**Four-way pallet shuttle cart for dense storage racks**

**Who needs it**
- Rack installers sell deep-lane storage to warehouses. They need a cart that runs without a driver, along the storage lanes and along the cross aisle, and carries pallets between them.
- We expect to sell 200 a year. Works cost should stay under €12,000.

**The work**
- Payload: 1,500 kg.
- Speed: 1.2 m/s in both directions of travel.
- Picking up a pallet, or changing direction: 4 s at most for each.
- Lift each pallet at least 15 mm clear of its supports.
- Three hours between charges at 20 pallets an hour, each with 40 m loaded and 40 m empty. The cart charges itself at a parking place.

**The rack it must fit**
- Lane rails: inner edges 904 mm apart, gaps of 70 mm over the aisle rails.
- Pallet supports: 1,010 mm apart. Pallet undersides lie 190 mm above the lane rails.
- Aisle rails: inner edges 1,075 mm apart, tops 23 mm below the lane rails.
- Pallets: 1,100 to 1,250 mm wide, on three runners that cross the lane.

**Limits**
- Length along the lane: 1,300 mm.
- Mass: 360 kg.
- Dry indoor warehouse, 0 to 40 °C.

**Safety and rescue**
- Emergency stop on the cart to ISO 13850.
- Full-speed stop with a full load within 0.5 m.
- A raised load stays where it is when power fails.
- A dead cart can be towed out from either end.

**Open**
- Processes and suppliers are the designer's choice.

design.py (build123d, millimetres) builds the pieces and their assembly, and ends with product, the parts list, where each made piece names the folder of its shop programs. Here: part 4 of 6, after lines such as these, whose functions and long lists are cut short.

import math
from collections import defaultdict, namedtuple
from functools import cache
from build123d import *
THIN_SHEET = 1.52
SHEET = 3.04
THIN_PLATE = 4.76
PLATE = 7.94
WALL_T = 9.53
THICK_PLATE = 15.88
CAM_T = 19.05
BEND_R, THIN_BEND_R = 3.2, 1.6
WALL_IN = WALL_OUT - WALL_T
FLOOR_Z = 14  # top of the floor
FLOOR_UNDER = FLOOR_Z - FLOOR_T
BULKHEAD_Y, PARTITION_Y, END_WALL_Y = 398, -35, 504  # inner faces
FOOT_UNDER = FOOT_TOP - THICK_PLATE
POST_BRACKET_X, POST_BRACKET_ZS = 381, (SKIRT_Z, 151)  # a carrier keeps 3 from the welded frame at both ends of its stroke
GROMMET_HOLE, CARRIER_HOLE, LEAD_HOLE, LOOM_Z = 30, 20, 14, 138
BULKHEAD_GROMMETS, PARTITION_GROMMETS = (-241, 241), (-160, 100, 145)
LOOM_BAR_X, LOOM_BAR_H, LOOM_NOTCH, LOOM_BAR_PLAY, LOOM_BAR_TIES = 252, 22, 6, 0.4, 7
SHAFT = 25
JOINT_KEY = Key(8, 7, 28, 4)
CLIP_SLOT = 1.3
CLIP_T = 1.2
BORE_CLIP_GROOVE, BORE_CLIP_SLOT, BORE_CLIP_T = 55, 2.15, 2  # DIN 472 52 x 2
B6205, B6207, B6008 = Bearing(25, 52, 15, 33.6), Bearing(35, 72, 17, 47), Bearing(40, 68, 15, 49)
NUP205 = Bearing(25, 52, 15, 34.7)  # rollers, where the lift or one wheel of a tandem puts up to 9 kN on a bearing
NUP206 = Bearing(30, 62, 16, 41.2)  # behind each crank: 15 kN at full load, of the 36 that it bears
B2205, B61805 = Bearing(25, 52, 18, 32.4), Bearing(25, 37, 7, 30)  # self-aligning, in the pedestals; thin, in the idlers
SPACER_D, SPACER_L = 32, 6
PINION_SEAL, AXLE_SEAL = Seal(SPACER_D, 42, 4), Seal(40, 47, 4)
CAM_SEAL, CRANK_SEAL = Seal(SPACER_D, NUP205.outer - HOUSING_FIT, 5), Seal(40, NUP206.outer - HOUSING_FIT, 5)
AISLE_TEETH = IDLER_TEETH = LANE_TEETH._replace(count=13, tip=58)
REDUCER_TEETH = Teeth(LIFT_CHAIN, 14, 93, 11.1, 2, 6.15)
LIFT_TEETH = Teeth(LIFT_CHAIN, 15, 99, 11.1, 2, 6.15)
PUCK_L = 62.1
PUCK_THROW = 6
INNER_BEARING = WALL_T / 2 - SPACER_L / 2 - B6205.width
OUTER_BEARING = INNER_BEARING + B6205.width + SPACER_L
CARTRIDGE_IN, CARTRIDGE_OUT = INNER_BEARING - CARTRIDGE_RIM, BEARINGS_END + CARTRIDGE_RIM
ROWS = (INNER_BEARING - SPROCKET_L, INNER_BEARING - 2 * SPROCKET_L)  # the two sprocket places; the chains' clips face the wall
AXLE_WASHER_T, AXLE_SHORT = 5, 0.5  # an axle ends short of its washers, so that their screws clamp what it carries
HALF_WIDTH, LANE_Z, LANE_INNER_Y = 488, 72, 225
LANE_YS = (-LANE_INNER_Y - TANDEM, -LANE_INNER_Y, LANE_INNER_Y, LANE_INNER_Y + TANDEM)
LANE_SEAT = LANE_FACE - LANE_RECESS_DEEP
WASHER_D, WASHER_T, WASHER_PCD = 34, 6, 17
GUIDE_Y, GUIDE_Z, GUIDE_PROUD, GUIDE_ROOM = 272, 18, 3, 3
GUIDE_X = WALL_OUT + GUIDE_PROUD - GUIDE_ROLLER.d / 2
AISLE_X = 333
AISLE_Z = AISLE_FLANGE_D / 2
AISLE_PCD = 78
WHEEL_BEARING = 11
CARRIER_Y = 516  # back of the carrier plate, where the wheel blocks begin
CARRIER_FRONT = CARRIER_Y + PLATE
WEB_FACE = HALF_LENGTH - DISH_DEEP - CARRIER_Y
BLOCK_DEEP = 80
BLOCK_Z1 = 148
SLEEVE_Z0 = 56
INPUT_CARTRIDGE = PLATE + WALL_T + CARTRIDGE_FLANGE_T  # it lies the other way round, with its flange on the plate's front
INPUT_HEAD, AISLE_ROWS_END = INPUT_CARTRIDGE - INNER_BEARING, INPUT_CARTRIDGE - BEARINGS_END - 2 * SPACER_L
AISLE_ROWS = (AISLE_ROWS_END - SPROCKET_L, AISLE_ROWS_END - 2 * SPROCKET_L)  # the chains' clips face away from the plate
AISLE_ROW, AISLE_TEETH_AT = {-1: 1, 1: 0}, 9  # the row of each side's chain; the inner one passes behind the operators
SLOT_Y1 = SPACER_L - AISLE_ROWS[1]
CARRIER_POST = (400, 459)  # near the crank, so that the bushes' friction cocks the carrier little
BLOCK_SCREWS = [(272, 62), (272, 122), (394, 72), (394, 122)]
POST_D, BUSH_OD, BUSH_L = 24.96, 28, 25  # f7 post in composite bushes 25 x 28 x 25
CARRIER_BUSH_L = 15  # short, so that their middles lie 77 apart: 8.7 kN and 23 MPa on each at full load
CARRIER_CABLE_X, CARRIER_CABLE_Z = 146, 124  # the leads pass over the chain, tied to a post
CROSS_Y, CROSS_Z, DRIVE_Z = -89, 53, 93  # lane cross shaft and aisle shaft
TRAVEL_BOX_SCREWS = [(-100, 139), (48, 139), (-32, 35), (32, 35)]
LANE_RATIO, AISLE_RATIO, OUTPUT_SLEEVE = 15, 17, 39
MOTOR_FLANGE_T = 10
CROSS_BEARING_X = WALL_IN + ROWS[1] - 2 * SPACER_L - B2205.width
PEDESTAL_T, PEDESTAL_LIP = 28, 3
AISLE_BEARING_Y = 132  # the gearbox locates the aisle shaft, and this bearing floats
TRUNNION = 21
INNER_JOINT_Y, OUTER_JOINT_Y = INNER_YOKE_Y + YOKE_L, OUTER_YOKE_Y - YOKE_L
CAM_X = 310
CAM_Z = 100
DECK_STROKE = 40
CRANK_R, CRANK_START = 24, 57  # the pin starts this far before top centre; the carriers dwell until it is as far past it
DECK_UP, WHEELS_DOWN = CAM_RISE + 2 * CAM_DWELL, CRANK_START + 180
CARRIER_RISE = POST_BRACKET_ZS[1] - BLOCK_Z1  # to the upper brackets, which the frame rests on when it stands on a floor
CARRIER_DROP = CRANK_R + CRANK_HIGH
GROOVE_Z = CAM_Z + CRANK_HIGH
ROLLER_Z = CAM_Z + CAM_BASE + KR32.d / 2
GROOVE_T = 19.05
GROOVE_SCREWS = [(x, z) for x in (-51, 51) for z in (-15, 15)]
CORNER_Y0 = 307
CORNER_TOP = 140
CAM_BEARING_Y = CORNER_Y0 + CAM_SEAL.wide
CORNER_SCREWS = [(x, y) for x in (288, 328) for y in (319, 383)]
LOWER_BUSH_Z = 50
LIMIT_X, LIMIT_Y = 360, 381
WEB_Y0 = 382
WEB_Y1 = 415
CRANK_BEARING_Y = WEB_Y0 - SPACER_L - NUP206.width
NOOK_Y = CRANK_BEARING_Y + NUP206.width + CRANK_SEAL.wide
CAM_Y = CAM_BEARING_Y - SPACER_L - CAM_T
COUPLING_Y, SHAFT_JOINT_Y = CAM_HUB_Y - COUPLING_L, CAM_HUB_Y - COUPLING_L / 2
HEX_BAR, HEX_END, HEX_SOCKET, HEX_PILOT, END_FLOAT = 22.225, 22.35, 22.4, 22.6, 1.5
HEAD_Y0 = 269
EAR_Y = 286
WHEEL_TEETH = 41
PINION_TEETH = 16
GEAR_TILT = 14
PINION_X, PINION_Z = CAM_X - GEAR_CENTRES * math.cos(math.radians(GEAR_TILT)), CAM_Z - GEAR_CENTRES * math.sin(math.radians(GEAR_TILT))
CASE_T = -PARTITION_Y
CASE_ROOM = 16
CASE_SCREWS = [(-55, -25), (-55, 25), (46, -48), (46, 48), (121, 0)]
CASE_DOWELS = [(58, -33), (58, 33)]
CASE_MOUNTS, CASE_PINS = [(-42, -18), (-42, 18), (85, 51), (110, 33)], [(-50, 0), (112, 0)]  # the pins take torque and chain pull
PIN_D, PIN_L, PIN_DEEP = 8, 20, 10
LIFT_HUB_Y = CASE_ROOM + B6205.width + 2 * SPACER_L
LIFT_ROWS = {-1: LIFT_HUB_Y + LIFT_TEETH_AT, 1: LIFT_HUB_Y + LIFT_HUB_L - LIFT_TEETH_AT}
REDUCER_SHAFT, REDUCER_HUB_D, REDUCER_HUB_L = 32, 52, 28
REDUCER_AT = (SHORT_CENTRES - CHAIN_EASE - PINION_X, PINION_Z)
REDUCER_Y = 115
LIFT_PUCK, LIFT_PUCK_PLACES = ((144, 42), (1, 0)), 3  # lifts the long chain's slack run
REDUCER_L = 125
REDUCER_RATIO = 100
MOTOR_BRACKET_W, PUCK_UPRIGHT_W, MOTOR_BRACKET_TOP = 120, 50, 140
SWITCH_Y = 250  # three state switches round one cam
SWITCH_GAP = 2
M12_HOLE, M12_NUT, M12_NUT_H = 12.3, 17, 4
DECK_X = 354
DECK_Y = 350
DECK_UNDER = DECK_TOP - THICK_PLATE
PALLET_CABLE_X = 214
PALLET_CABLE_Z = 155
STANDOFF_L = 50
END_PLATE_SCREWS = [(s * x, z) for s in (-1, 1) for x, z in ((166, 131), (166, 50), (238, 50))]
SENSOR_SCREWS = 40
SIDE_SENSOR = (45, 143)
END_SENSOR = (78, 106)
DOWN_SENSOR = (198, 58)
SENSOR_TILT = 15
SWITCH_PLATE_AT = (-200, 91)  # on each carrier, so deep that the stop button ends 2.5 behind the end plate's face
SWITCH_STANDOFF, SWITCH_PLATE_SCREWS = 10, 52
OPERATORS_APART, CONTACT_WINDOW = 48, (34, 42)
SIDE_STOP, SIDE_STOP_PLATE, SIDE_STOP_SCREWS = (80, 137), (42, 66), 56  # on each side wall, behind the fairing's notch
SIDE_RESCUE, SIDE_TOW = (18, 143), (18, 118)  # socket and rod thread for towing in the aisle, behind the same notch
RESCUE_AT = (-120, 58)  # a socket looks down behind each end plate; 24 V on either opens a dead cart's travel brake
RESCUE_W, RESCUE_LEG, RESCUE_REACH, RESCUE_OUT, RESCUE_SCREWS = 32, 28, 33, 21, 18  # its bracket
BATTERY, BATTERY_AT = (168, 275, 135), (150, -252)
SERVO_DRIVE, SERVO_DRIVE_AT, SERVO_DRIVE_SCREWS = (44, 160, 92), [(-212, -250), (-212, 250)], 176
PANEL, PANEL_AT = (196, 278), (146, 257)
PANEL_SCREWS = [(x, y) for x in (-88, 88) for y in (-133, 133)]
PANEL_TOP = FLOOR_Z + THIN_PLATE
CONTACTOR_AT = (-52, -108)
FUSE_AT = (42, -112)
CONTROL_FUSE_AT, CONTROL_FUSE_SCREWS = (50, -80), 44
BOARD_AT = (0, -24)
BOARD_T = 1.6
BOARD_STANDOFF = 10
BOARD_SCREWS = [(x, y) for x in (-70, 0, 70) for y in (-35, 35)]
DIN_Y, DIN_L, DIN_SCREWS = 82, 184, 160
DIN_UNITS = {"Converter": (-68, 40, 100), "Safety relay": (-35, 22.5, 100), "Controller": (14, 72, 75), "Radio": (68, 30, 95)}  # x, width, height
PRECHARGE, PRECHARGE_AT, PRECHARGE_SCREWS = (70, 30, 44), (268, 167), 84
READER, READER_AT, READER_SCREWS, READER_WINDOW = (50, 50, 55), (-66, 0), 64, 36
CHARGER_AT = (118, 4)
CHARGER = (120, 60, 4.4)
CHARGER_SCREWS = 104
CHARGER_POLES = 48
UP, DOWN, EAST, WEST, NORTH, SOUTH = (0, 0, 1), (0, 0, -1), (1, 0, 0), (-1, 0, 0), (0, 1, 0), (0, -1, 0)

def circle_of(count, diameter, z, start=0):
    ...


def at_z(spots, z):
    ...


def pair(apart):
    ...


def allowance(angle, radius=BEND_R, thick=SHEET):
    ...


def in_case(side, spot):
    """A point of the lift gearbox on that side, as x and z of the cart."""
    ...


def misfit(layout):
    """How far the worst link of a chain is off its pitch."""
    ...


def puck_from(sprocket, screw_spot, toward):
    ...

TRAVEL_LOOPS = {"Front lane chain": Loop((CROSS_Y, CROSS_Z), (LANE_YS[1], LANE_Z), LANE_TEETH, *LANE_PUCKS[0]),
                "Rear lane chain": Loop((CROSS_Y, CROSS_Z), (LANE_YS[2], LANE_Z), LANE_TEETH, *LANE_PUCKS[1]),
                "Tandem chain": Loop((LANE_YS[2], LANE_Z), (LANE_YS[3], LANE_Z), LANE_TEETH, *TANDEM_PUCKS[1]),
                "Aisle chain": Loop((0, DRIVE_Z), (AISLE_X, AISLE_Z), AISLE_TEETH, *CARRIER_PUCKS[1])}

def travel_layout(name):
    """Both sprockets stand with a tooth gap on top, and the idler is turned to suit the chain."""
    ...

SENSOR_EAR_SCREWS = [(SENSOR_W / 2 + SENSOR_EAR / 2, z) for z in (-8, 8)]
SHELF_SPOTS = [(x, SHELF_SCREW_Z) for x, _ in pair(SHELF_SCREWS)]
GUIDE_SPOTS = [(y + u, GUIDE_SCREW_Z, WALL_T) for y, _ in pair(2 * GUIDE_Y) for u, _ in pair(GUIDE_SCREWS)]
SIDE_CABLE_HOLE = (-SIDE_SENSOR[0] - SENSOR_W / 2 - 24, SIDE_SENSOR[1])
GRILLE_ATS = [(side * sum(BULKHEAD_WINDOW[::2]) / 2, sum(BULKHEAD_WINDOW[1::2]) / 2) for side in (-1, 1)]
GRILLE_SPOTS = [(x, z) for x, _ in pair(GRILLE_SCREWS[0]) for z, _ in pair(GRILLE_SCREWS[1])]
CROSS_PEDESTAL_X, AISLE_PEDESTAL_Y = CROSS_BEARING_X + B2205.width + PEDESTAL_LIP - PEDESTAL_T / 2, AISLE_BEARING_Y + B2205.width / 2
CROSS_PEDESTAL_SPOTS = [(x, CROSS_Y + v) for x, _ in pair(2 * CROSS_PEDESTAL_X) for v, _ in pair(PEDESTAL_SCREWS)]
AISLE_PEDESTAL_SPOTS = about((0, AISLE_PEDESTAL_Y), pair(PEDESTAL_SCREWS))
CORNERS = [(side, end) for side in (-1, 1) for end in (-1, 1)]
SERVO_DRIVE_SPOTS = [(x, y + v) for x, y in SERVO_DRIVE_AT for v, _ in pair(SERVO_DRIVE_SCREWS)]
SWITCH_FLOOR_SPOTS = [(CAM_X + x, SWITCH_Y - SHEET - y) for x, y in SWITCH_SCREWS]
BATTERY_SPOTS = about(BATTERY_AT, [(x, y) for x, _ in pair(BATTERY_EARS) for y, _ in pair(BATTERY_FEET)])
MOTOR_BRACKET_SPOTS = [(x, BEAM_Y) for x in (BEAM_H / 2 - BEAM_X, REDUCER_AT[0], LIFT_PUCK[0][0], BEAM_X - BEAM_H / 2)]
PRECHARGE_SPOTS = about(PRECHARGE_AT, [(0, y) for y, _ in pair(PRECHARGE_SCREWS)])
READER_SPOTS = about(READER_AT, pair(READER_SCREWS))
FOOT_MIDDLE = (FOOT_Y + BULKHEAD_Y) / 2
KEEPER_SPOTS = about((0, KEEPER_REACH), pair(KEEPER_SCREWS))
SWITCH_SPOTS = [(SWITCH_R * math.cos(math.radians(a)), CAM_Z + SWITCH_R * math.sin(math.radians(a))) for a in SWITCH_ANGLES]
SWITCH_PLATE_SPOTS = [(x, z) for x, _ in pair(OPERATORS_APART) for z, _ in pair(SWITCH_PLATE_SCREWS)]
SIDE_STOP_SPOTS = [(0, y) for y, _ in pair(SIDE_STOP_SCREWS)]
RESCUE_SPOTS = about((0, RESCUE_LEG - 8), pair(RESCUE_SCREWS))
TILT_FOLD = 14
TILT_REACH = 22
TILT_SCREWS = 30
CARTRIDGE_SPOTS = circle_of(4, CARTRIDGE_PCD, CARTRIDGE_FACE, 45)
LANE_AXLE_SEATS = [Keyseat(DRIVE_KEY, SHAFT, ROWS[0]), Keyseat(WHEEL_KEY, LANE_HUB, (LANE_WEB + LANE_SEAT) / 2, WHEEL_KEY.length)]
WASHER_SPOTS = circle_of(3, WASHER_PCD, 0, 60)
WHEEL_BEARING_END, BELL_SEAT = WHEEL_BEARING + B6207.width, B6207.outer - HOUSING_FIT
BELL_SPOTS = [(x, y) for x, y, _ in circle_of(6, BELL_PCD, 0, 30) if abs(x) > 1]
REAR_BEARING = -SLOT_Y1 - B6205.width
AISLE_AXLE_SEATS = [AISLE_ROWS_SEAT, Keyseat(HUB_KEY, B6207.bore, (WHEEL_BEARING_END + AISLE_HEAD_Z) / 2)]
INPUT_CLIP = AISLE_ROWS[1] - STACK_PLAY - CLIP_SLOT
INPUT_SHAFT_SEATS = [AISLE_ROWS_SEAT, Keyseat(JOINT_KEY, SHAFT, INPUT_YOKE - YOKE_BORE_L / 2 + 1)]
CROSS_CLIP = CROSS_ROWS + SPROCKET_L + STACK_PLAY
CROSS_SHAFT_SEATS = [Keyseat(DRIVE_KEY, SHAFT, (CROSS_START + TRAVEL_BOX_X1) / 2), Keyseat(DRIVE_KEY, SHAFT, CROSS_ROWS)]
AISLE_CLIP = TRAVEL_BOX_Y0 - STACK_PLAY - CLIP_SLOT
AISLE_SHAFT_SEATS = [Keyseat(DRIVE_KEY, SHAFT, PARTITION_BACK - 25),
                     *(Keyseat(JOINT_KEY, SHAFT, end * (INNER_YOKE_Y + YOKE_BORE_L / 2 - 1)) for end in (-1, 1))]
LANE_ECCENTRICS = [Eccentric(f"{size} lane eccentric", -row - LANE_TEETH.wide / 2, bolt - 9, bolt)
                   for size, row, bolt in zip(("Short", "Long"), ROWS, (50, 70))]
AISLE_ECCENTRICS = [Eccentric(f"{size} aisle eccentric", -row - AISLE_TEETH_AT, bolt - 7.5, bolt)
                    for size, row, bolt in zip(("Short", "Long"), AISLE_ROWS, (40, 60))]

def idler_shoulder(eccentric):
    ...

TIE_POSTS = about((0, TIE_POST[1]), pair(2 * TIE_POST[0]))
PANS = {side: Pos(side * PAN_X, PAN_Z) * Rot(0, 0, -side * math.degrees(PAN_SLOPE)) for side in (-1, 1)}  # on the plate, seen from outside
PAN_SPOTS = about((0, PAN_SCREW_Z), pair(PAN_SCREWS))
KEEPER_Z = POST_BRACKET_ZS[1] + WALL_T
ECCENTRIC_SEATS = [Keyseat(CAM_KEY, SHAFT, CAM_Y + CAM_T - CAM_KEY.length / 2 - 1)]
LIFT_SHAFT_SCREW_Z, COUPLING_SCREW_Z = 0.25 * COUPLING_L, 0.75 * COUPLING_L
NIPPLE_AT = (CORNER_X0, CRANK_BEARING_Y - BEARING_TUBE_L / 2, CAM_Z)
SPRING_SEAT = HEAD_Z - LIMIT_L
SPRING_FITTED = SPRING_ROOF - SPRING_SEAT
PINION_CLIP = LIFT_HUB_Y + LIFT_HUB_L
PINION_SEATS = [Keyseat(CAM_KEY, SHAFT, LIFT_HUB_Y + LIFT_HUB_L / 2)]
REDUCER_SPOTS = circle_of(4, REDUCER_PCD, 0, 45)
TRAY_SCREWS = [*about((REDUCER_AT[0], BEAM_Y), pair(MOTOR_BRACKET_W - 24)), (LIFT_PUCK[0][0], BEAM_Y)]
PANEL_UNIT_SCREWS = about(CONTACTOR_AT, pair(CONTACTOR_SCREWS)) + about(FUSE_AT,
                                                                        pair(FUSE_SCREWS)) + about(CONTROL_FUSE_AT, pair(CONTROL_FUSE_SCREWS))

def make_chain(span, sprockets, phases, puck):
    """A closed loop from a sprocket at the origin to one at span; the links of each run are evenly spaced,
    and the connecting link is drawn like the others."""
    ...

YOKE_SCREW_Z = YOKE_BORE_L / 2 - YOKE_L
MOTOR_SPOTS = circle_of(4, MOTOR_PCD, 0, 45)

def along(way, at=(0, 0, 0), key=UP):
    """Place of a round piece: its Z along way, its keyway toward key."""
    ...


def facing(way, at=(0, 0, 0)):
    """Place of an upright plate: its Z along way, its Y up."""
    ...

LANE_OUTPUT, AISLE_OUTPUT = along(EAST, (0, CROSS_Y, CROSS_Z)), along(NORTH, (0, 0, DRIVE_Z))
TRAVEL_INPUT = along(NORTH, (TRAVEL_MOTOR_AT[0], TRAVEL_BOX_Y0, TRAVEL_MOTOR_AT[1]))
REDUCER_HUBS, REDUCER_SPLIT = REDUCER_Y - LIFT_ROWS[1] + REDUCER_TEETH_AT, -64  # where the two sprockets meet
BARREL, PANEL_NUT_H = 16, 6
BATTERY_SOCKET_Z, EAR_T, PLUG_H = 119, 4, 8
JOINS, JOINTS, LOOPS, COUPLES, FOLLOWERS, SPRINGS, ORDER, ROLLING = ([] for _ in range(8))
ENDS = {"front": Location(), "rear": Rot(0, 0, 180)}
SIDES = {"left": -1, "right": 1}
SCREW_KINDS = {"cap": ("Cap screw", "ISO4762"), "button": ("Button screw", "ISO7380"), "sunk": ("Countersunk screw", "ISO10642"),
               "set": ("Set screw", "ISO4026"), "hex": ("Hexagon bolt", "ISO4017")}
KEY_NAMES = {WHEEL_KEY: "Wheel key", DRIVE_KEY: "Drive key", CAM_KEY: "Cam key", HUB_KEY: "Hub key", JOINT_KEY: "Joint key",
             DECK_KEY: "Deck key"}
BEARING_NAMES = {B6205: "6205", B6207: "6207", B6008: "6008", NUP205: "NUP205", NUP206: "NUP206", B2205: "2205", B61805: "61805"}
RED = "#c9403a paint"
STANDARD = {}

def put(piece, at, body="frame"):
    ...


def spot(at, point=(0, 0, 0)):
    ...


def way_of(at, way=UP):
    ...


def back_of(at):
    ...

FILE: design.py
def up_by(at, z):
    return at * Pos(0, 0, z)


def step(copies, way=UP, travel=200):
    return {"put": [copies] if isinstance(copies, str) else list(copies), "from": list(way), "travel": travel}


def unit(name, steps, way=UP, travel=200):
    """Built on the bench, then put in as one."""
    return [{"group": name, "steps": steps}, step("@" + name, way, travel)]


def moulded_on(tyre):
    return {"put": [tyre], "in_place": "poured"}  # injection moulded on its rim


def join(how, first, *others):
    JOINS.extend([first, other, how] for other in others)


def hinge(name, on, at, **more):
    JOINTS.append({"name": name, "type": "hinge", "on": on, "moves": name, "at": spot(at), "axis": way_of(at), **more})


def screws(kind, d, length, at, spots, body="frame", way=UP, colour=""):
    """One step: screws whose heads lie at spots of the place at, and look along way there. All go in with threadlocker."""
    name, norm = SCREW_KINDS[kind]
    finish = {"black": "blackened steel", "red": RED}.get(colour, "blackened steel" if kind in ("cap", "set") else "zinc steel")
    STANDARD[piece := f"{name} M{d}x{length} {colour}".strip()] = {"bought": f"{norm} M{d}x{length}", "finish": finish}
    return step([put(piece, at * Location(Plane(p, z_dir=way)), body) for p in spots], way_of(at, way), length + 4)


def then(first, way, travel):
    """The step with a second straight move, further out."""
    return {"put": first["put"], "path": [[v * first["travel"] for v in first["from"]], [v * travel for v in way]]}


def keys(at, seats, body, travel=20):
    return [step(put(KEY_NAMES[s.key], at * along(EAST, (s.shaft / 2 - s.key.depth, 0, s.z)), body), way_of(at, EAST), travel)
            for s in seats]


def shaft_clip(at, way, travel, body="frame"):
    return step(put("Shaft circlip", at, body), way, travel)


def bearing(size, at, shaft, seat, inside, outside="frame"):
    """Each ring lies on its body, and is pressed on the shaft or into the seat; None leaves it a sliding fit."""
    rings = put(f"Bearing {BEARING_NAMES[size]} inner", at, inside), put(f"Bearing {BEARING_NAMES[size]} outer", at, outside)
    for copy, holder in zip(rings, (shaft, seat)):
        if holder:
            join("press", copy, holder)
    return rings


def axle_washer(at, body):
    """at is the face that it clamps, with +Z toward the wheel."""
    place = at * Rot(180, 0, 0)
    return [step(put("Axle washer", place, body), back_of(at), 10), screws("sunk", 8, 20, place, [(0, 0, AXLE_WASHER_T)], body)]


def cartridge(at, shaft, outer, turning, still="frame"):
    """Returns the shell, and the steps that fill it from its plain end."""
    shell, back = put("Bearing cartridge", at, still), back_of(at)
    return shell, [step(shell), step(bearing(outer, up_by(at, OUTER_BEARING), shaft, shell, turning, still), back, 45),
                   step(put("Spacer ring", up_by(at, INNER_BEARING + B6205.width), turning), back, 30),
                   step(bearing(B6205, up_by(at, INNER_BEARING), shaft, shell, turning, still), back, 25),
                   step(put("Bore circlip", up_by(at, INNER_BEARING - BORE_CLIP_T), still), back, 10)]


def seal(piece, at, seat, way):
    join("press", seat, lip := put(piece, at))
    return step(lip, way, 10)


def rows(at, used, body, piece="Sprocket", places=ROWS):
    return [put(piece if k in used else "Sprocket spacer", up_by(at, z), body) for k, z in enumerate(places)]


def couple(follows, drive, between, belt, ratio, **more):
    axes = [Vector(next(j["axis"] for j in JOINTS if j["name"] == name)) for name in (follows, drive)]
    COUPLES.append({"follows": follows, "drive": drive, "ratio": ratio * round(axes[0].dot(axes[1])), "between": between, "belt": belt,
                    **more})


def chain(piece, at, follows, drive, between, body="frame", ratio=1, idling=None):
    couple(follows, drive, between, copy := put(piece, at, body), ratio)
    if idling:
        couple(idling[0], drive, [idling[1], between[1]], copy, -TRAVEL_LOOPS[piece].teeth.count / IDLER_TEETH.count, crossed=True)
    return {"put": [copy], "in_place": "opened"}  # closed by its connecting link


def tensioner(at, screw_spot, toward):
    """at is the inner face of the plate that carries it, with +Z away from the plate."""
    place = at * Pos(screw_spot) * Rot(0, 0, math.degrees(math.atan2(toward[1], toward[0]))) * Pos(PUCK_THROW, 0, 0)
    eccentric, sleeve = put("Tensioner eccentric", place), put("Tensioner sleeve", place)
    return [*unit(f"{eccentric} with sleeve", [step(eccentric), step(sleeve, back_of(at), 60)], way_of(at), 30),
            screws("cap", 8, 70, place, [(-PUCK_THROW, 0, PUCK_L)])]


def idler(name, piece, chain_at, eccentric, away, body="frame"):
    """A travel chain's idler on its eccentric, which is set while its bolt is loose; away points from the plate to the chain.
    Returns the steps, and the idler's body and copy."""
    _, _, phases, puck = travel_layout(piece)
    foot = Vector(spot(chain_at, puck)) - Vector(away) * eccentric.reach
    at, gap = along(away, foot, way_of(chain_at, TRAVEL_LOOPS[piece].toward)), way_of(chain_at * Rot(0, 0, phases[2]), EAST)
    hinge(name, body, at)
    wheel = put("Idler sprocket", along(back_of(at), spot(at, (0, 0, eccentric.reach + IDLER_TEETH.wide / 2)), gap), name)
    seat = up_by(at, idler_shoulder(eccentric))
    steps = [step(put(eccentric.name, at, body)),
             *unit(f"{name} with bearing", [step(wheel), step(bearing(B61805, seat, None, wheel, body, name), away, 10)], away, 25),
             shaft_clip(up_by(seat, B61805.width), away, 10, body)]
    return [*unit(name, steps, away, 30), screws("hex", 8, eccentric.bolt, at, [(-PUCK_THROW, 0, eccentric.length)], body)], (name, wheel)


def range_sensor(name, plate, at, turn=0, body="frame"):
    """A sensor on its plate, turned so that its lead leaves toward the grommet."""
    seat = up_by(at, THIN_PLATE) * Rot(0, 0, turn)
    SENSORS[name] = seat
    steps = [step(put(plate, at, body)), step([put("Range sensor", seat, body), put("Range sensor window", seat, body)], way_of(at), 20),
             screws("sunk", 4, 10, at, at_z(pair(SENSOR_SCREWS), 0), body, DOWN)]
    return unit(name, steps, way_of(at), 60)


def flat_corner(side, end, z, thick):
    """Place of a plate that is drawn for the right rear corner."""
    return Location(Plane((0, 0, z if side == end else z + thick), x_dir=(side, 0, 0), z_dir=(0, 0, side * end)))


SENSORS, CRANK_ROLLERS = {}, {}
WALLS = {side: facing((side, 0, 0), (side * WALL_IN, 0, 0)) for side in (-1, 1)}
PARTITION = facing(SOUTH, (0, PARTITION_Y, 0))
UNDERSIDE = Pos(0, 0, FLOOR_UNDER)


def build_frame():
    floor = put("Floor", UNDERSIDE)
    walls = {-1: put("Near side wall", WALLS[-1]), 1: put("Far side wall", WALLS[1])}
    bulkheads = {end: put("Bulkhead", facing((0, end, 0), (0, end * BULKHEAD_Y, 0))) for end in (-1, 1)}
    end_walls = {end: put("End wall", facing((0, end, 0), (0, end * END_WALL_Y, 0))) for end in (-1, 1)}
    partition = put("Partition", PARTITION)
    feet = {(side, end): put("Foot", Pos(0, end * FOOT_MIDDLE, FOOT_UNDER) * Rot(0, 0, 90 - 90 * side)) for side, end in CORNERS}
    shelves = [{c: put("Post bracket", flat_corner(*c, z, WALL_T)) for c in CORNERS} for z in POST_BRACKET_ZS]
    # A fixture holds the four feet in one plane while they are welded. MAG fillet welds with legs of 5, stitched; all round at the feet.
    join("weld", floor, *walls.values(), *bulkheads.values(), partition, *feet.values())
    for side, end in CORNERS:
        join("weld", walls[side], bulkheads[end], end_walls[end], feet[side, end], *(level[side, end] for level in shelves))
        join("weld", bulkheads[end], feet[side, end], *(level[side, end] for level in shelves))
    join("weld", partition, *walls.values())
    ORDER.extend([step(floor), *(step(walls[s], (s, 0, 0), 50) for s in walls), *(step(bulkheads[e], (0, e, 0), 150) for e in bulkheads),
                  step(feet.values()), step(partition),
                  *(step(level.values()) for level in shelves), *(step(end_walls[e], (0, e, 0), 50) for e in end_walls)])
    for at, xs in ((PARTITION, PARTITION_GROMMETS), *((facing((0, e, 0), (0, e * BULKHEAD_Y, 0)), BULKHEAD_GROMMETS) for e in (-1, 1))):
        ORDER.append(step([put("Grommet", at * Pos(x, LOOM_Z)) for x in xs], way_of(at), 20))
    for hand in (-1, 1):
        end_wall = facing((0, hand, 0), (0, hand * END_WALL_Y, 0))
        ORDER.extend([step([put("Small grommet", end_wall * Pos(x, PALLET_CABLE_Z)) for x, _ in pair(2 * PALLET_CABLE_X)], way_of(end_wall),
                           20),
                      step(put("Wall grommet", WALLS[hand] * Pos(SIDE_CABLE_HOLE)), way_of(WALLS[hand]), 20)])


def build_grilles():
    for end in (-1, 1):
        for at in (facing((0, end, 0), (0, end * (BULKHEAD_Y + PLATE), 0)) * Pos(p) for p in GRILLE_ATS):
            ORDER.extend([step(put("Grille", at), way_of(at), 20), screws("button", 4, 8, at, at_z(GRILLE_SPOTS, THIN_SHEET))])


def build_guide_rollers():
    for hand, side in SIDES.items():
        for name, end in (("front", -1), ("rear", 1)):
            at = Pos(side * GUIDE_X, end * GUIDE_Y, GUIDE_Z) * Rot(0, 0, 90 - 90 * side)
            ORDER.extend([step(put("Guide block", at), UP, 20),
                          step(follower("Guide roller", f"{hand} {name} guide roller", at * Rot(180, 0, 0), "frame"), DOWN, 20)])
        ORDER.append(screws("sunk", 6, 20, WALLS[side], GUIDE_SPOTS, colour="red"))


def build_lane_wheels():
    """Returns each wheel's sprockets. The front pair's own chain runs in the first row, the rear pair's in the second."""
    sprockets = {}
    for hand, side in SIDES.items():
        for k, y in enumerate(LANE_YS):
            name, at = f"{hand} lane wheel {k + 1}", along((side, 0, 0), (side * WALL_IN, y, LANE_Z))
            out, back = way_of(at), back_of(at)
            hinge(name, "frame", at)
            axle = put("Lane axle", at, name)
            sprockets[side, k] = row = rows(at, ((0,), (0, 1), (0, 1), (1,))[k], name)
            rim, tyre = put("Lane rim", at, name), put("Lane tyre", at, name)
            join("overmould", tyre, rim)
            join("press", rim, axle)
            shell, filling = cartridge(at, axle, NUP205, name)
            steps = [*filling, seal("Axle seal", up_by(at, CARTRIDGE_OUT - AXLE_SEAL.wide), shell, out), step(axle, out, 90),
                     then(*keys(at, LANE_AXLE_SEATS[:1], name, 5), back, 50), step(row[0], back, 50), step(row[1], back, 30),
                     *axle_washer(up_by(at, ROWS[1]), name)]
            ORDER.extend([*unit(f"{name} cartridge", steps, out, 80), screws("cap", 6, 16, at, CARTRIDGE_SPOTS),
                          *keys(at, LANE_AXLE_SEATS[1:], name, 5), *unit(f"{name} tyre", [step(rim), moulded_on(tyre)], out, 40),
                          step(put("End washer", up_by(at, LANE_SEAT), name), out, 20),
                          screws("sunk", 6, 16, at, [(x, y, LANE_SEAT + WASHER_T) for x, y, _ in WASHER_SPOTS], name)])
    return sprockets


# Each lane chain of a side: its piece, its row, the wheel that it drives and the wheel that drives it (None: the cross shaft).
LANE_CHAINS = {"front lane": ("Front lane chain", 1, 1, None), "rear lane": ("Rear lane chain", 0, 2, None),
               "front tandem": ("Tandem chain", 0, 0, 1), "rear tandem": ("Tandem chain", 1, 3, 2)}


def lane_chain_place(side, row, driver):
    y, z = (CROSS_Y, CROSS_Z) if driver is None else (LANE_YS[driver], LANE_Z)
    return facing(WEST if driver == 1 else EAST, (side * (WALL_IN - LANE_ECCENTRICS[row].reach), y, z))


def build_lane_idlers():
    idlers = {}
    for hand, side in SIDES.items():
        for name, (piece, row, _, driver) in LANE_CHAINS.items():
            steps, idlers[side, name] = idler(f"{hand} {name} idler", piece, lane_chain_place(side, row, driver), LANE_ECCENTRICS[row],
                                              (-side, 0, 0))
            ORDER.extend(steps)
    return idlers


def build_travel_drive():
    """Returns the cross shafts' sprockets."""
    hinge("travel", "frame", AISLE_OUTPUT)
    hinge("lane shaft", "frame", LANE_OUTPUT)
    hinge("travel rotor", "frame", TRAVEL_INPUT)
    case, lane, aisle, pinion = (put("Travel gearbox " + part, at, body)
                                 for part, at, body in (("case", Location(), "frame"), ("lane output", LANE_OUTPUT, "lane shaft"),
                                                        ("aisle output", AISLE_OUTPUT, "travel"), ("input", TRAVEL_INPUT, "travel rotor")))
    COUPLES.append({"follows": "lane shaft", "drive": "travel", "ratio": AISLE_RATIO / LANE_RATIO, "between": [lane, aisle], "unit": True})
    COUPLES.append({"follows": "travel rotor", "drive": "travel", "ratio": -AISLE_RATIO, "between": [pinion, aisle], "unit": True})
    steps = [step([case, lane, aisle, pinion]),
             step([put("Travel motor", TRAVEL_INPUT), put("Travel motor rotor", TRAVEL_INPUT, "travel rotor")], SOUTH, 45),
             screws("cap", 6, 20, TRAVEL_INPUT, [(x, y, -MOTOR_FLANGE_T) for x, y, _ in MOTOR_SPOTS], way=DOWN)]
    sprockets = {}
    for hand, side in SIDES.items():
        at, out, body = along((side, 0, 0), (0, CROSS_Y, CROSS_Z)), (side, 0, 0), "lane shaft"
        shaft = put("Cross shaft", at, body)
        inward, seat = back_of(at), up_by(at, CROSS_BEARING_X)
        pedestal_ = put("Cross pedestal", facing(inward, (side * (CROSS_PEDESTAL_X + PEDESTAL_T / 2), CROSS_Y, CROSS_Z)))
        sprockets[side] = row = rows(up_by(at, WALL_IN), (0, 1), body)
        inner_key, outer_key = keys(at, CROSS_SHAFT_SEATS, body)
        support = unit(f"{hand} pedestal", [step(pedestal_), step(bearing(B2205, seat, shaft, pedestal_, body), inward, 30),
                                            step(put("Bore circlip", up_by(seat, -BORE_CLIP_T)), inward, 10)], out, 90)
        steps += unit(f"{hand} cross shaft",
                      [step(shaft), inner_key, *support,
                       *(step(put("Spacer ring", up_by(seat, B2205.width + k * SPACER_L), body), out, 65) for k in (0, 1)),
                       outer_key, step(row[1], out, 55), step(row[0], out, 30), shaft_clip(up_by(at, CROSS_CLIP), out, 10, body)], out, 55)
    ORDER.extend([*unit("travel drive", steps), screws("cap", 8, 20, PARTITION, at_z(TRAVEL_BOX_SCREWS, 0), way=DOWN)])
    shaft = put("Aisle shaft", AISLE_OUTPUT, "travel")
    pedestal_ = put("Aisle pedestal", facing(NORTH, (0, AISLE_PEDESTAL_Y - PEDESTAL_T / 2, DRIVE_Z)))
    middle_key, *end_keys = keys(AISLE_OUTPUT, AISLE_SHAFT_SEATS, "travel")
    shims = [put("Pedestal shim", Pos(x, CROSS_Y, FLOOR_Z) * Rot(0, 0, 90)) for x, _ in pair(2 * CROSS_PEDESTAL_X)]
    ORDER.extend([*unit("aisle shaft", [step(shaft), middle_key], NORTH, 620),
                  shaft_clip(up_by(AISLE_OUTPUT, AISLE_CLIP + CLIP_SLOT - CLIP_T), SOUTH, 45, "travel"),
                  step(bearing(B2205, up_by(AISLE_OUTPUT, AISLE_BEARING_Y), shaft, None, "travel"), NORTH, 65),
                  step(pedestal_, NORTH, 70), *end_keys,
                  step(shims, SOUTH, 85), then(step(put("Pedestal shim", Pos(0, AISLE_PEDESTAL_Y, FLOOR_Z)), NORTH, 80), UP, 160),
                  screws("button", 8, 20, UNDERSIDE, at_z(CROSS_PEDESTAL_SPOTS + AISLE_PEDESTAL_SPOTS, 0), way=DOWN)])
    return sprockets


def follower(piece, name, at, on):
    hinge(name, on, at)
    return [put(f"{piece} stud", at, on), put(f"{piece} ring", at, name)]

def build_corner(hand, side, end, cams, deck):
    """One cam set with its block, post and limit bolt."""
    name, out, back = f"{hand} {'rear' if end > 0 else 'front'}", (0, end, 0), (0, -end, 0)
    at, turn, kind = along(out, (side * CAM_X, 0, CAM_Z), DOWN), ENDS["front" if end > 0 else "rear"], "Right" if side == end else "Left"
    post_at, limit_at = Pos(side * DECK_X, end * DECK_Y), Pos(side * LIMIT_X, end * LIMIT_Y, SPRING_SEAT)
    block = put(f"{kind} corner block", turn)
    shaft = put("Eccentric shaft", at, cams)
    cam = put("Deck cam", up_by(at, CAM_Y), cams)
    head = put(f"{kind} post head", turn, deck)
    bushes = [put("Guide bush", up_by(post_at, z)) for z in (LOWER_BUSH_Z, CORNER_TOP - BUSH_L)]
    join("press", block, *bushes)
    crank = along(out, (side * CAM_X - CRANK_R * math.sin(math.radians(CRANK_START)), end * WEB_Y1, GROOVE_Z))
    roller = follower("Cam follower", f"{name} deck roller", along(out, (side * CAM_X, end * EAR_Y, ROLLER_Z)), deck)
    pin = follower("Crank follower", f"{name} crank roller", crank, cams)
    CRANK_ROLLERS[side, end] = pin[1]
    if end < 0:
        FOLLOWERS.append({"joint": deck, "between": [roller[1], cam], "toward": -1})
    spring = put("Deck spring", limit_at)
    SPRINGS.append({"copy": spring, "from": [deck, spot(limit_at)], "to": ["frame", spot(limit_at, (0, 0, SPRING_FITTED))]})
    nut = put("Follower nut", along(back, (side * CAM_X, end * HEAD_Y0, ROLLER_Z), EAST), deck)
    nipple_at = along((-side, 0, 0), (side * NIPPLE_AT[0], end * NIPPLE_AT[1], NIPPLE_AT[2]))
    post = unit(f"{name} post", [step(head), step(roller, out, 25.5), step(nut, back, 12), step(put("Deck post", post_at, deck), DOWN, 20),
                                 screws("cap", 10, 30, post_at, [(0, 0, DECK_UNDER)], deck)], UP, 120)
    steps = [step(block), step(bearing(NUP206, up_by(at, CRANK_BEARING_Y), shaft, block, cams), out, 40),
             step(put("Bearing tube", up_by(at, CAM_BEARING_Y + NUP205.width), cams), back, 60),
             step(bearing(NUP205, up_by(at, CAM_BEARING_Y), shaft, block, cams), back, 25),
             seal("Cam seal", up_by(at, CORNER_Y0), block, back), seal("Crank seal", up_by(at, NOOK_Y - CRANK_SEAL.wide), block, out),
             step(put("Seal sleeve", up_by(at, WEB_Y0 - SPACER_L), cams), out, 25),
             step(put("Grease nipple", nipple_at), way_of(nipple_at), 10), step(bushes[0], UP, 95), step(bushes[1], UP, 30),
             step(shaft, out, 170), step(pin, out, 35), step(put("Spacer ring", up_by(at, CAM_Y + CAM_T), cams), back, 85),
             *keys(at, ECCENTRIC_SEATS, cams), step(cam, back, 80), step(put("Coupling", up_by(at, COUPLING_Y), cams), back, 30),
             screws("set", 6, 8, at, [(0, HEX_END / 2 + 8, COUPLING_Y + COUPLING_SCREW_Z)], cams, NORTH), *post,
             step(spring, DOWN, 115), step(put("Limit bolt", limit_at * Rot(180, 0, 0), deck), DOWN, 140)]
    return [*unit(f"{name} cam set", steps, out, 45),
            screws("set", 6, 8, at, [(0, HEX_BAR / 2 + 8, COUPLING_Y + LIFT_SHAFT_SCREW_Z)], cams, NORTH)]


def lift_chain_layout(side, pinion_at):
    x, _, z = way_of(pinion_at, EAST)
    return ((side * PINION_X - REDUCER_AT[0], 0), (REDUCER_TEETH, LIFT_TEETH), (90, math.degrees(math.atan2(z, x))),
            puck_from(REDUCER_AT, *LIFT_PUCK) if side > 0 else None)


@cache
def pinion_place(side):
    """The pinion turned so that its teeth mesh with the wheel's, on the tooth that times its sprocket with the reducer's."""
    toward, at = side * (90 - GEAR_TILT), along(NORTH, (side * PINION_X, 0, PINION_Z), DOWN)
    return min((at * Rot(0, 0, toward + 180 + (180 + 360 * k + toward * WHEEL_TEETH) / PINION_TEETH) for k in range(PINION_TEETH)),
               key=lambda place: misfit(lift_chain_layout(side, place)))


def build_lift_unit(hand, side):
    """Returns the pinion's sprocket."""
    cams, deck, small = "lift" if side < 0 else "right cam shaft", f"{hand} deck", f"{hand} pinion"
    at, pinion_at = along(NORTH, (side * CAM_X, 0, CAM_Z), DOWN), pinion_place(side)
    hinge(cams, "frame", at, **({"range": [0, WHEELS_DOWN]} if side < 0 else {}))
    hinge(small, "frame", pinion_at)
    JOINTS.append({"name": deck, "type": "slide", "on": "frame", "moves": deck, "at": [side * DECK_X, 0, CORNER_TOP], "axis": [0, 0, 1],
                   "range": [0, DECK_STROKE]})
    toward = (Vector(side * PINION_X, 0, PINION_Z) - Vector(side * CAM_X, 0, CAM_Z)).normalized()
    case_at, cover_at = (along(way, (side * CAM_X, 0, CAM_Z), toward) for way in (NORTH, SOUTH))
    case = put("Gear case", case_at)
    cover = put("Gear cover", cover_at)
    wheel = put("Gear wheel", at, cams)
    pinion = put("Pinion shaft", pinion_at, small)
    if side < 0:
        COUPLES.append({"follows": small, "drive": cams, "ratio": -WHEEL_TEETH / PINION_TEETH, "between": [pinion, wheel]})
    else:
        COUPLES.append({"follows": cams, "drive": small, "ratio": -PINION_TEETH / WHEEL_TEETH, "between": [wheel, pinion]})
    dowels = [put("Dowel", case_at * Pos(x, y, -8)) for x, y in CASE_DOWELS]
    pins = [put("Pull dowel", PARTITION * Pos(*in_case(side, p), -PIN_DEEP)) for p in CASE_PINS]
    join("press", case, *dowels, *pins)
    join("press", "Partition-1", *pins)
    seats = {half: [step(bearing(size, up_by(place, z), shaft, half, body), way, 40)
                    for size, place, shaft, body in ((B6008, at, wheel, cams), (pinion_size, pinion_at, pinion, small))]
             for half, z, way, pinion_size in ((case, -CASE_ROOM - B6205.width, NORTH, B6205), (cover, CASE_ROOM, SOUTH, NUP205))}
    sprocket_at = up_by(pinion_at, LIFT_HUB_Y) if side < 0 else up_by(pinion_at, PINION_CLIP) * Rot(180, 0, 0)
    driven = put("Lift sprocket", sprocket_at, small)
    steps = [step(case), *seats[case], step(dowels, NORTH, 12), step(wheel, NORTH, 50), step(pinion, NORTH, 50),
             *unit(f"{hand} gear cover", [step(cover), *seats[cover],
                                          seal("Sealing ring", up_by(pinion_at, CASE_T - PINION_SEAL.wide), cover, NORTH)], NORTH, 100),
             screws("cap", 6, 45, cover_at, at_z(CASE_SCREWS, -CASE_T), way=DOWN),
             *(step(put("Spacer ring", up_by(pinion_at, LIFT_HUB_Y - k * SPACER_L), small), NORTH, 70) for k in (2, 1)),
             *keys(pinion_at, PINION_SEATS, small), step(driven, NORTH, 55), shaft_clip(up_by(pinion_at, PINION_CLIP), NORTH, 10, small)]
    for end in (-1, 1):
        steps += [step(put("Lift shaft", along((0, end, 0), (side * CAM_X, 0, CAM_Z), DOWN), cams), (0, end, 0), 40),
                  *build_corner(hand, side, end, cams, deck)]
    ORDER.extend([*unit(f"{hand} lift unit", steps),
                  *(then({**screws("cap", 8, 20, PARTITION, [(*in_case(side, p), PLATE)]), "travel": 24}, UP, 160) for p in CASE_MOUNTS),
                  screws("sunk", 8, 30, Location(), [(side * x, end * y, FOOT_UNDER) for end in (-1, 1) for x, y in CORNER_SCREWS],
                         way=DOWN),
                  *(then(step(pin, SOUTH, 26), UP, 160) for pin in pins)])  # their holes are reamed now, through partition and case
    return driven


REDUCER = along(SOUTH, (REDUCER_AT[0], REDUCER_Y, REDUCER_AT[1]))
LIFT_MOTOR = up_by(REDUCER, -REDUCER_L)
SHAFT_WASHER = (13, 37, 0, 3)


def build_lift_drive():
    """Returns the reducer's two sprockets, by the side that each drives."""
    hinge("lift drive", "frame", along(NORTH, spot(REDUCER)))
    hinge("lift rotor", "frame", along(NORTH, spot(LIFT_MOTOR)))
    case, output, sun = (put("Lift reducer " + part, REDUCER, body)
                         for part, body in (("case", "frame"), ("output", "lift drive"), ("input", "lift rotor")))
    COUPLES.append({"follows": "lift rotor", "drive": "lift drive", "ratio": REDUCER_RATIO, "between": [sun, output], "unit": True})
    row = {side: put("Reducer sprocket", up_by(REDUCER, REDUCER_HUBS) * Rot(turn, 0, 0), "lift drive") for side, turn in ((-1, 0), (1, 180))}
    bracket_at, washer = facing(SOUTH, (0, REDUCER_Y, 0)), REDUCER_HUBS + REDUCER_HUB_L
    steps = [step([case, output, sun]), step([put("Lift motor", LIFT_MOTOR), put("Lift motor rotor", LIFT_MOTOR, "lift rotor")], NORTH, 45),
             screws("cap", 6, 20, LIFT_MOTOR, [(x, y, -MOTOR_FLANGE_T) for x, y, _ in MOTOR_SPOTS], way=DOWN),
             step(put("Motor bracket", bracket_at), SOUTH, 85),
             screws("button", 10, 30, REDUCER, [(x, y, THICK_PLATE) for x, y, _ in REDUCER_SPOTS]),
             step(row[1], SOUTH, 60), step(row[-1], SOUTH, 32), step(put("Shaft washer", up_by(REDUCER, washer), "lift drive"), SOUTH, 10),
             screws("cap", 12, 25, REDUCER, [(0, 0, washer + SHAFT_WASHER[-1])], "lift drive"),
             *tensioner(up_by(bracket_at, THICK_PLATE), *LIFT_PUCK)]
    ORDER.extend([*unit("lift drive", steps), screws("button", 8, 16, UNDERSIDE, at_z(MOTOR_BRACKET_SPOTS, 0), way=DOWN)])
    return row


TRAY_TOP = MOTOR_BRACKET_TOP + SHEET


def build_chains(wheels, cross, idlers, pinions, reducer):
    for hand, side in SIDES.items():
        for name, (piece, row, driven, driver) in LANE_CHAINS.items():
            drive, source = ("lane shaft", cross[side]) if driver is None else (f"{hand} lane wheel {driver + 1}", wheels[side, driver])
            ORDER.append(chain(piece, lane_chain_place(side, row, driver), f"{hand} lane wheel {driven + 1}", drive,
                               [wheels[side, driven][row], source[row]], idling=idlers[side, name]))
    short, long = (facing(SOUTH, (REDUCER_AT[0], y, REDUCER_AT[1])) for y in LIFT_ROWS.values())
    step_up = LIFT_TEETH.count / REDUCER_TEETH.count
    ORDER.extend([chain("Short lift chain", short, "lift drive", "left pinion", [reducer[-1], pinions[-1]], ratio=step_up),
                  chain("Long lift chain", long, "right pinion", "lift drive", [pinions[1], reducer[1]], ratio=1 / step_up),
                  step(put("Cable tray", Pos(0, 0, MOTOR_BRACKET_TOP)), UP, 40),
                  screws("button", 4, 10, Location(), at_z(TRAY_SCREWS, TRAY_TOP))])


def make_travel_chain(name):
    return make_chain(*travel_layout(name))


def make_lift_chain(side):
    return make_chain(*lift_chain_layout(side, pinion_place(side)))


def build_joint(name, turn, shaft):
    """The telescopic universal joint from the aisle shaft to a carrier's input shaft."""
    inner, outer = (turn * Pos(0, -y, DRIVE_Z) for y in (INNER_JOINT_Y, OUTER_JOINT_Y))
    cross, tube, bar, second = (f"{name} joint {part}" for part in ("cross", "tube", "bar", "second cross"))
    hinge(cross, "travel", inner * along(EAST), range=[-12, 12])
    hinge(tube, cross, inner, range=[-12, 12])
    JOINTS.append({"name": bar, "type": "slide", "on": tube, "moves": bar, "at": spot(inner, (0, -100, 0)), "axis": way_of(turn, SOUTH),
                   "range": [-2, 6]})
    hinge(second, bar, outer, range=[-12, 12])
    LOOPS.extend({"between": [second, shaft], "type": "ball", "at": spot(outer, (x, 0, 0))} for x, _ in pair(2 * TRUNNION))
    yokes = [inner * along(SOUTH), outer * along(NORTH)]
    return yokes, [put("Joint yoke", yokes[0], "travel"), put("Joint yoke", yokes[1], shaft),
                   put("Joint cross", inner * along(SOUTH), cross), put("Joint cross", outer * along(NORTH), second),
                   put("Joint tube", inner * along(NORTH, key=EAST), tube), put("Joint bar", outer * along(SOUTH, key=EAST), bar)]


def build_aisle_wheel(name, turn, side, body):
    """Returns the steps before the wheel block's screws, those after them, the sprocket and the grooved block."""
    lean = math.radians(360 / AISLE_TEETH.count)
    at = turn * along(SOUTH, (side * AISLE_X, -CARRIER_Y, AISLE_Z), (math.sin(lean), 0, math.cos(lean)))
    out, back, post = way_of(at), back_of(at), turn * Pos(side * CARRIER_POST[0], -CARRIER_POST[1])
    hinge(name, body, at)
    block, axle = put(f"{'Right' if side > 0 else 'Left'} wheel block", turn * Pos(0, -CARRIER_Y), body), put("Aisle axle", at, name)
    bell = put("Wheel bearing housing", bell_at := facing(out, spot(at)), body)
    bushes = [put("Carrier bush", up_by(post, z), body) for z in (SLEEVE_Z0, BLOCK_Z1 - CARRIER_BUSH_L)]
    join("press", block, *bushes)
    row = rows(at, (AISLE_ROW[side],), name, "Aisle sprocket", AISLE_ROWS)
    rim, tyre = put("Aisle rim", at, name), put("Aisle tyre", at, name)
    join("overmould", tyre, rim)
    join("press", hub := put("Aisle hub", at, name), axle)
    ROLLING.append([name, tyre])
    before = [*unit(f"{name} bearing", [step(bell), step(bearing(B6207, up_by(at, WHEEL_BEARING), axle, bell, name, body), out, 30),
                                        step(put("Wheel circlip", up_by(at, WHEEL_BEARING_END), body), out, 10)], out, 20),
              screws("sunk", 6, 20, bell_at, at_z(BELL_SPOTS, 0), body, DOWN), step(put("Axle sleeve", at, name), back, 25),
              *unit(f"{name} block", [step(block), step(bushes[0], DOWN, 30), step(bushes[1], UP, 30)], back, 30)]
    first_key, hub_key = keys(at, AISLE_AXLE_SEATS, name)
    grooved = put("Grooved block", groove := turn * facing(NORTH, (side * CAM_X, BLOCK_DEEP - CARRIER_Y, GROOVE_Z)), body)
    after = [{"put": [row[0]], "path": [[6 * v for v in back], [0, 0, 110]]}, step(row[1], UP, 110),
             step(put("Spacer ring", up_by(at, -SLOT_Y1), name), UP, 110),
             *unit(f"{name} axle", [step(axle), hub_key, step(hub, back, 140), first_key], out, 115),
             step(bearing(B6205, up_by(at, REAR_BEARING), axle, None, name, body), back, 25), *axle_washer(up_by(at, REAR_BEARING), name),
             step(grooved, back, 20), screws("sunk", 8, 35, groove, at_z(GROOVE_SCREWS, GROOVE_T), body),
             *unit(f"{name} tyre", [step(rim), moulded_on(tyre)], out, 50),
             screws("sunk", 6, 16, at, circle_of(4, AISLE_PCD, WEB_FACE), name)]
    return before, after, row[AISLE_ROW[side]], grooved


def build_carrier(name, turn):
    body, shaft_body = f"{name} carrier", f"{name} input"
    face, at = turn * facing(SOUTH, (0, -CARRIER_Y, 0)), turn * along(SOUTH, (0, -CARRIER_Y, DRIVE_Z))
    front, out, back = up_by(face, PLATE), way_of(face), back_of(face)
    slide = {"type": "slide", "at": spot(turn, (0, -CARRIER_POST[1], DRIVE_Z)), "axis": [0, 0, 1]}
    if name == "front":
        JOINTS.insert(0, {"name": "frame", "on": body, "moves": "frame", "range": [-CARRIER_RISE, CARRIER_DROP], **slide})
    else:
        JOINTS.append({"name": body, "on": "frame", "moves": body, "range": [-CARRIER_DROP, CARRIER_RISE], **slide})
    hinge(shaft_body, body, at)
    wheels = {side: f"{name} aisle wheel {k + 1}" for k, side in enumerate((-1, 1))}
    built = {side: build_aisle_wheel(wheels[side], turn, side, body) for side in wheels}
    FOLLOWERS.append({"joint": "frame", "between": [CRANK_ROLLERS[-1, -1], built[-1][3]], "pushed": True} if name == "front" else
                     {"joint": body, "between": [built[1][3], CRANK_ROLLERS[-1, 1]], "pushed": True})
    shaft, row = put("Input shaft", at, shaft_body), rows(at, (0, 1), shaft_body, "Aisle sprocket", AISLE_ROWS)
    row_key, yoke_key = keys(at, INPUT_SHAFT_SEATS, shaft_body)
    yokes, joint = build_joint(name, turn, shaft_body)
    shell_at = up_by(at, INPUT_CARTRIDGE) * Rot(180, 0, 0)
    steps = [step(put("Carrier plate", face, body)),
             step([put("Carrier grommet", face * Pos(x, CARRIER_CABLE_Z), body) for x, _ in pair(2 * CARRIER_CABLE_X)], out, 20),
             *built[-1][0], *built[1][0], screws("sunk", 8, 20, front, [(side * x, z, 0) for side in wheels for x, z in BLOCK_SCREWS],
                                                 body),
             *unit(f"{name} input cartridge", [*cartridge(shell_at, shaft, B6205, shaft_body, body)[1], step(shaft, out, 140)], out, 100),
             screws("cap", 6, 16, shell_at, [(x, y, WALL_T) for x, y, _ in CARTRIDGE_SPOTS], body, DOWN),
             *(step(put("Spacer ring", up_by(at, AISLE_ROWS_END + k * SPACER_L), shaft_body), back, 100) for k in (1, 0)),
             row_key, step(row[0], back, 85), step(row[1], back, 65),
             shaft_clip(up_by(at, INPUT_CLIP + CLIP_SLOT - CLIP_T), back, 40, shaft_body), yoke_key, *built[-1][1], *built[1][1]]
    for side in wheels:
        pan, eccentric = face * PANS[side] * Rot(0, 180, 0), AISLE_ECCENTRICS[AISLE_ROW[side]]
        chain_at = turn * facing((0, -side, 0), (0, eccentric.reach - CARRIER_Y, DRIVE_Z))
        fitting, idling = idler(f"{wheels[side]} idler", "Aisle chain", chain_at, eccentric, back, body)
        steps += [step(put("Chain pan", pan, body), DOWN, 40), screws("button", 4, 8, pan, at_z(PAN_SPOTS, THIN_SHEET), body), *fitting,
                  chain("Aisle chain", chain_at, wheels[side], shaft_body, [built[side][2], row[AISLE_ROW[side]]], body, idling=idling)]
    set_screw = [(SHAFT / 2 - JOINT_KEY.depth + JOINT_KEY.height + 8, 0, YOKE_SCREW_Z)]
    steps += [step([put("Tie post", face * Pos(p) * Rot(180, 0, 0), body) for p in TIE_POSTS], back, 20),
              step(joint, back, 35), screws("set", 6, 8, yokes[1], set_screw, shaft_body, EAST)]
    ORDER.extend([*unit(body, steps, out, 420), screws("set", 6, 8, yokes[0], set_screw, "travel", EAST)])
    for side in wheels:
        post = turn * Pos(side * CARRIER_POST[0], -CARRIER_POST[1])
        keeper_at = up_by(post, KEEPER_Z) * Rot(0, 0, 180)
        ORDER.extend([*unit(f"{wheels[side]} post", [step(put("Carrier post", post)), step(put("Post keeper", keeper_at), out, 25)]),
                      screws("button", 5, 12, keeper_at, at_z(KEEPER_SPOTS, SHEET), colour="black")])
    bracket = front * Pos(RESCUE_AT)
    ORDER.extend([*unit(f"{name} rescue socket",
                        [step(put("Socket bracket", bracket, body)), *plate_stud("Rescue socket", turn * RESCUE_PLACE, body)], out, 40),
                  screws("button", 4, 10, bracket, at_z(RESCUE_SPOTS, SHEET), body)])
    foot = front * Pos(DOWN_SENSOR)
    fold = foot * Pos(0, TILT_FOLD - allowance(SENSOR_TILT) / 2, BEND_R + SHEET) * Rot(SENSOR_TILT, 0, 0)
    tilted = fold * Pos(0, TILT_REACH - allowance(SENSOR_TILT) / 2, -BEND_R) * Rot(0, 0, 180)
    SENSORS[f"{name} rail sensor"] = tilted
    ORDER.extend([*range_sensor(f"{name} range sensor", "Sensor plate", front * Pos(END_SENSOR), 0, body),
                  screws("button", 5, 12, front * Pos(END_SENSOR), at_z(SENSOR_EAR_SCREWS, THIN_PLATE), body, colour="black"),
                  *unit(f"{name} rail sensor",
                        [step(put("Tilt bracket", foot, body)),
                         step([put("Range sensor", tilted, body), put("Range sensor window", tilted, body)], way_of(tilted), 20),
                         screws("button", 4, 8, tilted, at_z(pair(SENSOR_SCREWS), -SHEET), body, DOWN)], out, 60),
                  screws("button", 5, 10, foot, at_z(pair(TILT_SCREWS), SHEET), body),
                  step([put("End plate standoff", front * Pos(p), body) for p in END_PLATE_SCREWS], out, 20)])


PANEL_PLACE = Pos(*PANEL_AT, PANEL_TOP)
BOARD_PLACE = PANEL_PLACE * Pos(*BOARD_AT, BOARD_STANDOFF)
PRECHARGE_PLACE, READER_PLACE = Pos(*PRECHARGE_AT, FLOOR_Z) * Rot(0, 0, 90), Pos(*READER_AT, FLOOR_Z)
SERVO_DRIVES = [Pos(x, y, FLOOR_Z) * Rot(0, 0, 90) for x, y in SERVO_DRIVE_AT]
CHARGER_PLACE = Pos(*CHARGER_AT, FLOOR_UNDER - CHARGER[2])
STATE_SWITCHES = [along(NORTH, (CAM_X + x, CAM_Y - SWITCH_GAP, z)) for x, z in SWITCH_SPOTS]


def build_state_switches():
    steps = [step(put("Switch bracket", facing(SOUTH, (CAM_X, SWITCH_Y, 0)))),
             step([put("State switch", at) for at in STATE_SWITCHES], SOUTH, 45),
             *(step([put("Thin nut", along(NORTH, (CAM_X + x, y, z))) for x, z in SWITCH_SPOTS], way, 40)
               for y, way in ((SWITCH_Y - SHEET - M12_NUT_H, SOUTH), (SWITCH_Y, NORTH)))]
    ORDER.extend([*unit("state switches", steps), screws("button", 4, 8, Location(), at_z(SWITCH_FLOOR_SPOTS, FLOOR_Z + SHEET))])


END_PLATE = facing(SOUTH, (0, -CARRIER_FRONT - STANDOFF_L, 0))
SWITCH_PLACE = facing(SOUTH, (0, -CARRIER_FRONT - SWITCH_STANDOFF, 0)) * Pos(SWITCH_PLATE_AT)
KEY_PLACE, STOP_PLACE = (SWITCH_PLACE * Pos(*p, THIN_SHEET) for p in pair(OPERATORS_APART))
RESCUE_PLACE = along(DOWN, (RESCUE_AT[0], -CARRIER_FRONT - RESCUE_OUT, RESCUE_AT[1] + SHEET), EAST)


SIDE_STOPS = {side: wall * Pos(*SIDE_STOP, WALL_T) * Rot(0, 0, 90) for side, wall in WALLS.items()}
SIDE_SOCKETS = {side: wall * Pos(*SIDE_RESCUE) for side, wall in WALLS.items()}


def panel_operator(name, at, body):
    """at is the front of the thin plate that holds it."""
    out, back = way_of(at), back_of(at)
    head, contacts = put(name, at, body), put(f"{name} contacts", at, body)
    return [step(head, out, 60), step(put("Panel nut", up_by(at, -THIN_SHEET - PANEL_NUT_H), body), back, 20), step(contacts, back, 10)]


def build_operators():
    """A stop button lies in a tray behind the window of each end plate, inside the cart's outline; the key switch is beside the rear one."""
    for name, turn in ENDS.items():
        body, plate = f"{name} carrier", turn * SWITCH_PLACE
        out = way_of(plate)
        steps = [step(put("Front switch plate" if name == "front" else "Switch plate", plate, body)),
                 *panel_operator("Stop button", turn * STOP_PLACE, body)]
        if name == "rear":
            steps += panel_operator("Key switch", turn * KEY_PLACE, body)
        ORDER.extend([step([put("Switch standoff", plate * Pos(*p, -SWITCH_STANDOFF), body) for p in SWITCH_PLATE_SPOTS], out, 20),
                      *unit(f"{name} operators", steps, out, 60),
                      {**screws("button", 4, 8, plate, at_z(SWITCH_PLATE_SPOTS, THIN_SHEET), body), "travel": 50}])
    for at in SIDE_SOCKETS.values():
        ORDER.extend(plate_stud("Rescue socket", at, "frame", WALL_T))


def build_side_stops():
    """They go in through the fairings' notches, as a fairing could not come down past them."""
    for hand, side in SIDES.items():
        at = SIDE_STOPS[side]
        steps = [step(put("Side stop plate", at)), *panel_operator("Stop button", up_by(at, THIN_SHEET), "frame")]
        ORDER.extend([*unit(f"{hand} stop button", steps, way_of(at), 60),
                      {**screws("button", 4, 8, at, at_z(SIDE_STOP_SPOTS, THIN_SHEET)), "travel": 50}])


def plate_stud(piece, at, body, thick=SHEET):
    return [step(put(piece, up_by(at, thick), body), way_of(at), 20), step(put("Thin nut", up_by(at, -M12_NUT_H), body), back_of(at), 15)]


def build_electrics():
    rail_at = PANEL_PLACE * Pos(0, DIN_Y)
    rail, units = put("Mounting rail", rail_at), [put(name, rail_at * Pos(x, 0)) for name, (x, _, _) in DIN_UNITS.items()]
    join("clamp", rail, *units)
    panel = [step(put("Electrical plate", up_by(PANEL_PLACE, -THIN_PLATE))),
             step([put("Contactor", PANEL_PLACE * Pos(CONTACTOR_AT)), put("Main fuse", PANEL_PLACE * Pos(FUSE_AT)),
                   put("Control fuse", PANEL_PLACE * Pos(CONTROL_FUSE_AT)), rail], UP, 20),
             screws("button", 4, 8, PANEL_PLACE, at_z(PANEL_UNIT_SCREWS, EAR_T)),
             screws("button", 4, 5, rail_at, at_z(pair(DIN_SCREWS), 1)), *(step(u, EAST, 200) for u in units),
             step([put("Board standoff", BOARD_PLACE * Pos(x, y, -BOARD_STANDOFF)) for x, y in BOARD_SCREWS], UP, 10),
             step(put("Interface board", BOARD_PLACE), UP, 20), screws("button", 3, 6, BOARD_PLACE, at_z(BOARD_SCREWS, BOARD_T))]
    base, pads = put("Charging base", CHARGER_PLACE), [put("Charging pad", CHARGER_PLACE * Pos(p)) for p in pair(CHARGER_POLES)]
    ORDER.extend([*unit("electrical plate", panel), screws("button", 4, 10, PANEL_PLACE, at_z(PANEL_SCREWS, 0)),
                  step([*(put("Servo drive", at) for at in SERVO_DRIVES), put("Precharge unit", PRECHARGE_PLACE),
                        put("Code reader", READER_PLACE)]),
                  screws("button", 4, 8, Location(), at_z(SERVO_DRIVE_SPOTS + PRECHARGE_SPOTS + READER_SPOTS, FLOOR_Z + EAR_T)),
                  step([base, *pads], DOWN, 30), screws("sunk", 4, 10, CHARGER_PLACE, at_z(pair(CHARGER_SCREWS), 0), way=DOWN)])
    for hand, side in SIDES.items():
        pad = WALLS[side] * Pos(-SIDE_SENSOR[0], SIDE_SENSOR[1], WALL_T)
        ORDER.extend([*range_sensor(f"{hand} range sensor", "Sensor pad", pad, 180),
                      step(put("Sensor shelf", up_by(pad, THIN_PLATE)), way_of(pad), 40),
                      screws("button", 5, 16, pad, at_z(SHELF_SPOTS, THIN_PLATE + SHEET))])
    ORDER.extend([step(put("Battery", Pos(*BATTERY_AT, FLOOR_Z))), screws("button", 4, 8, Location(), at_z(BATTERY_SPOTS, FLOOR_Z + EAR_T)),
                  step([put("Loom bar", facing(EAST, (x - THIN_PLATE / 2, 0, 0))) for x, _ in pair(2 * LOOM_BAR_X)], UP, 40)])
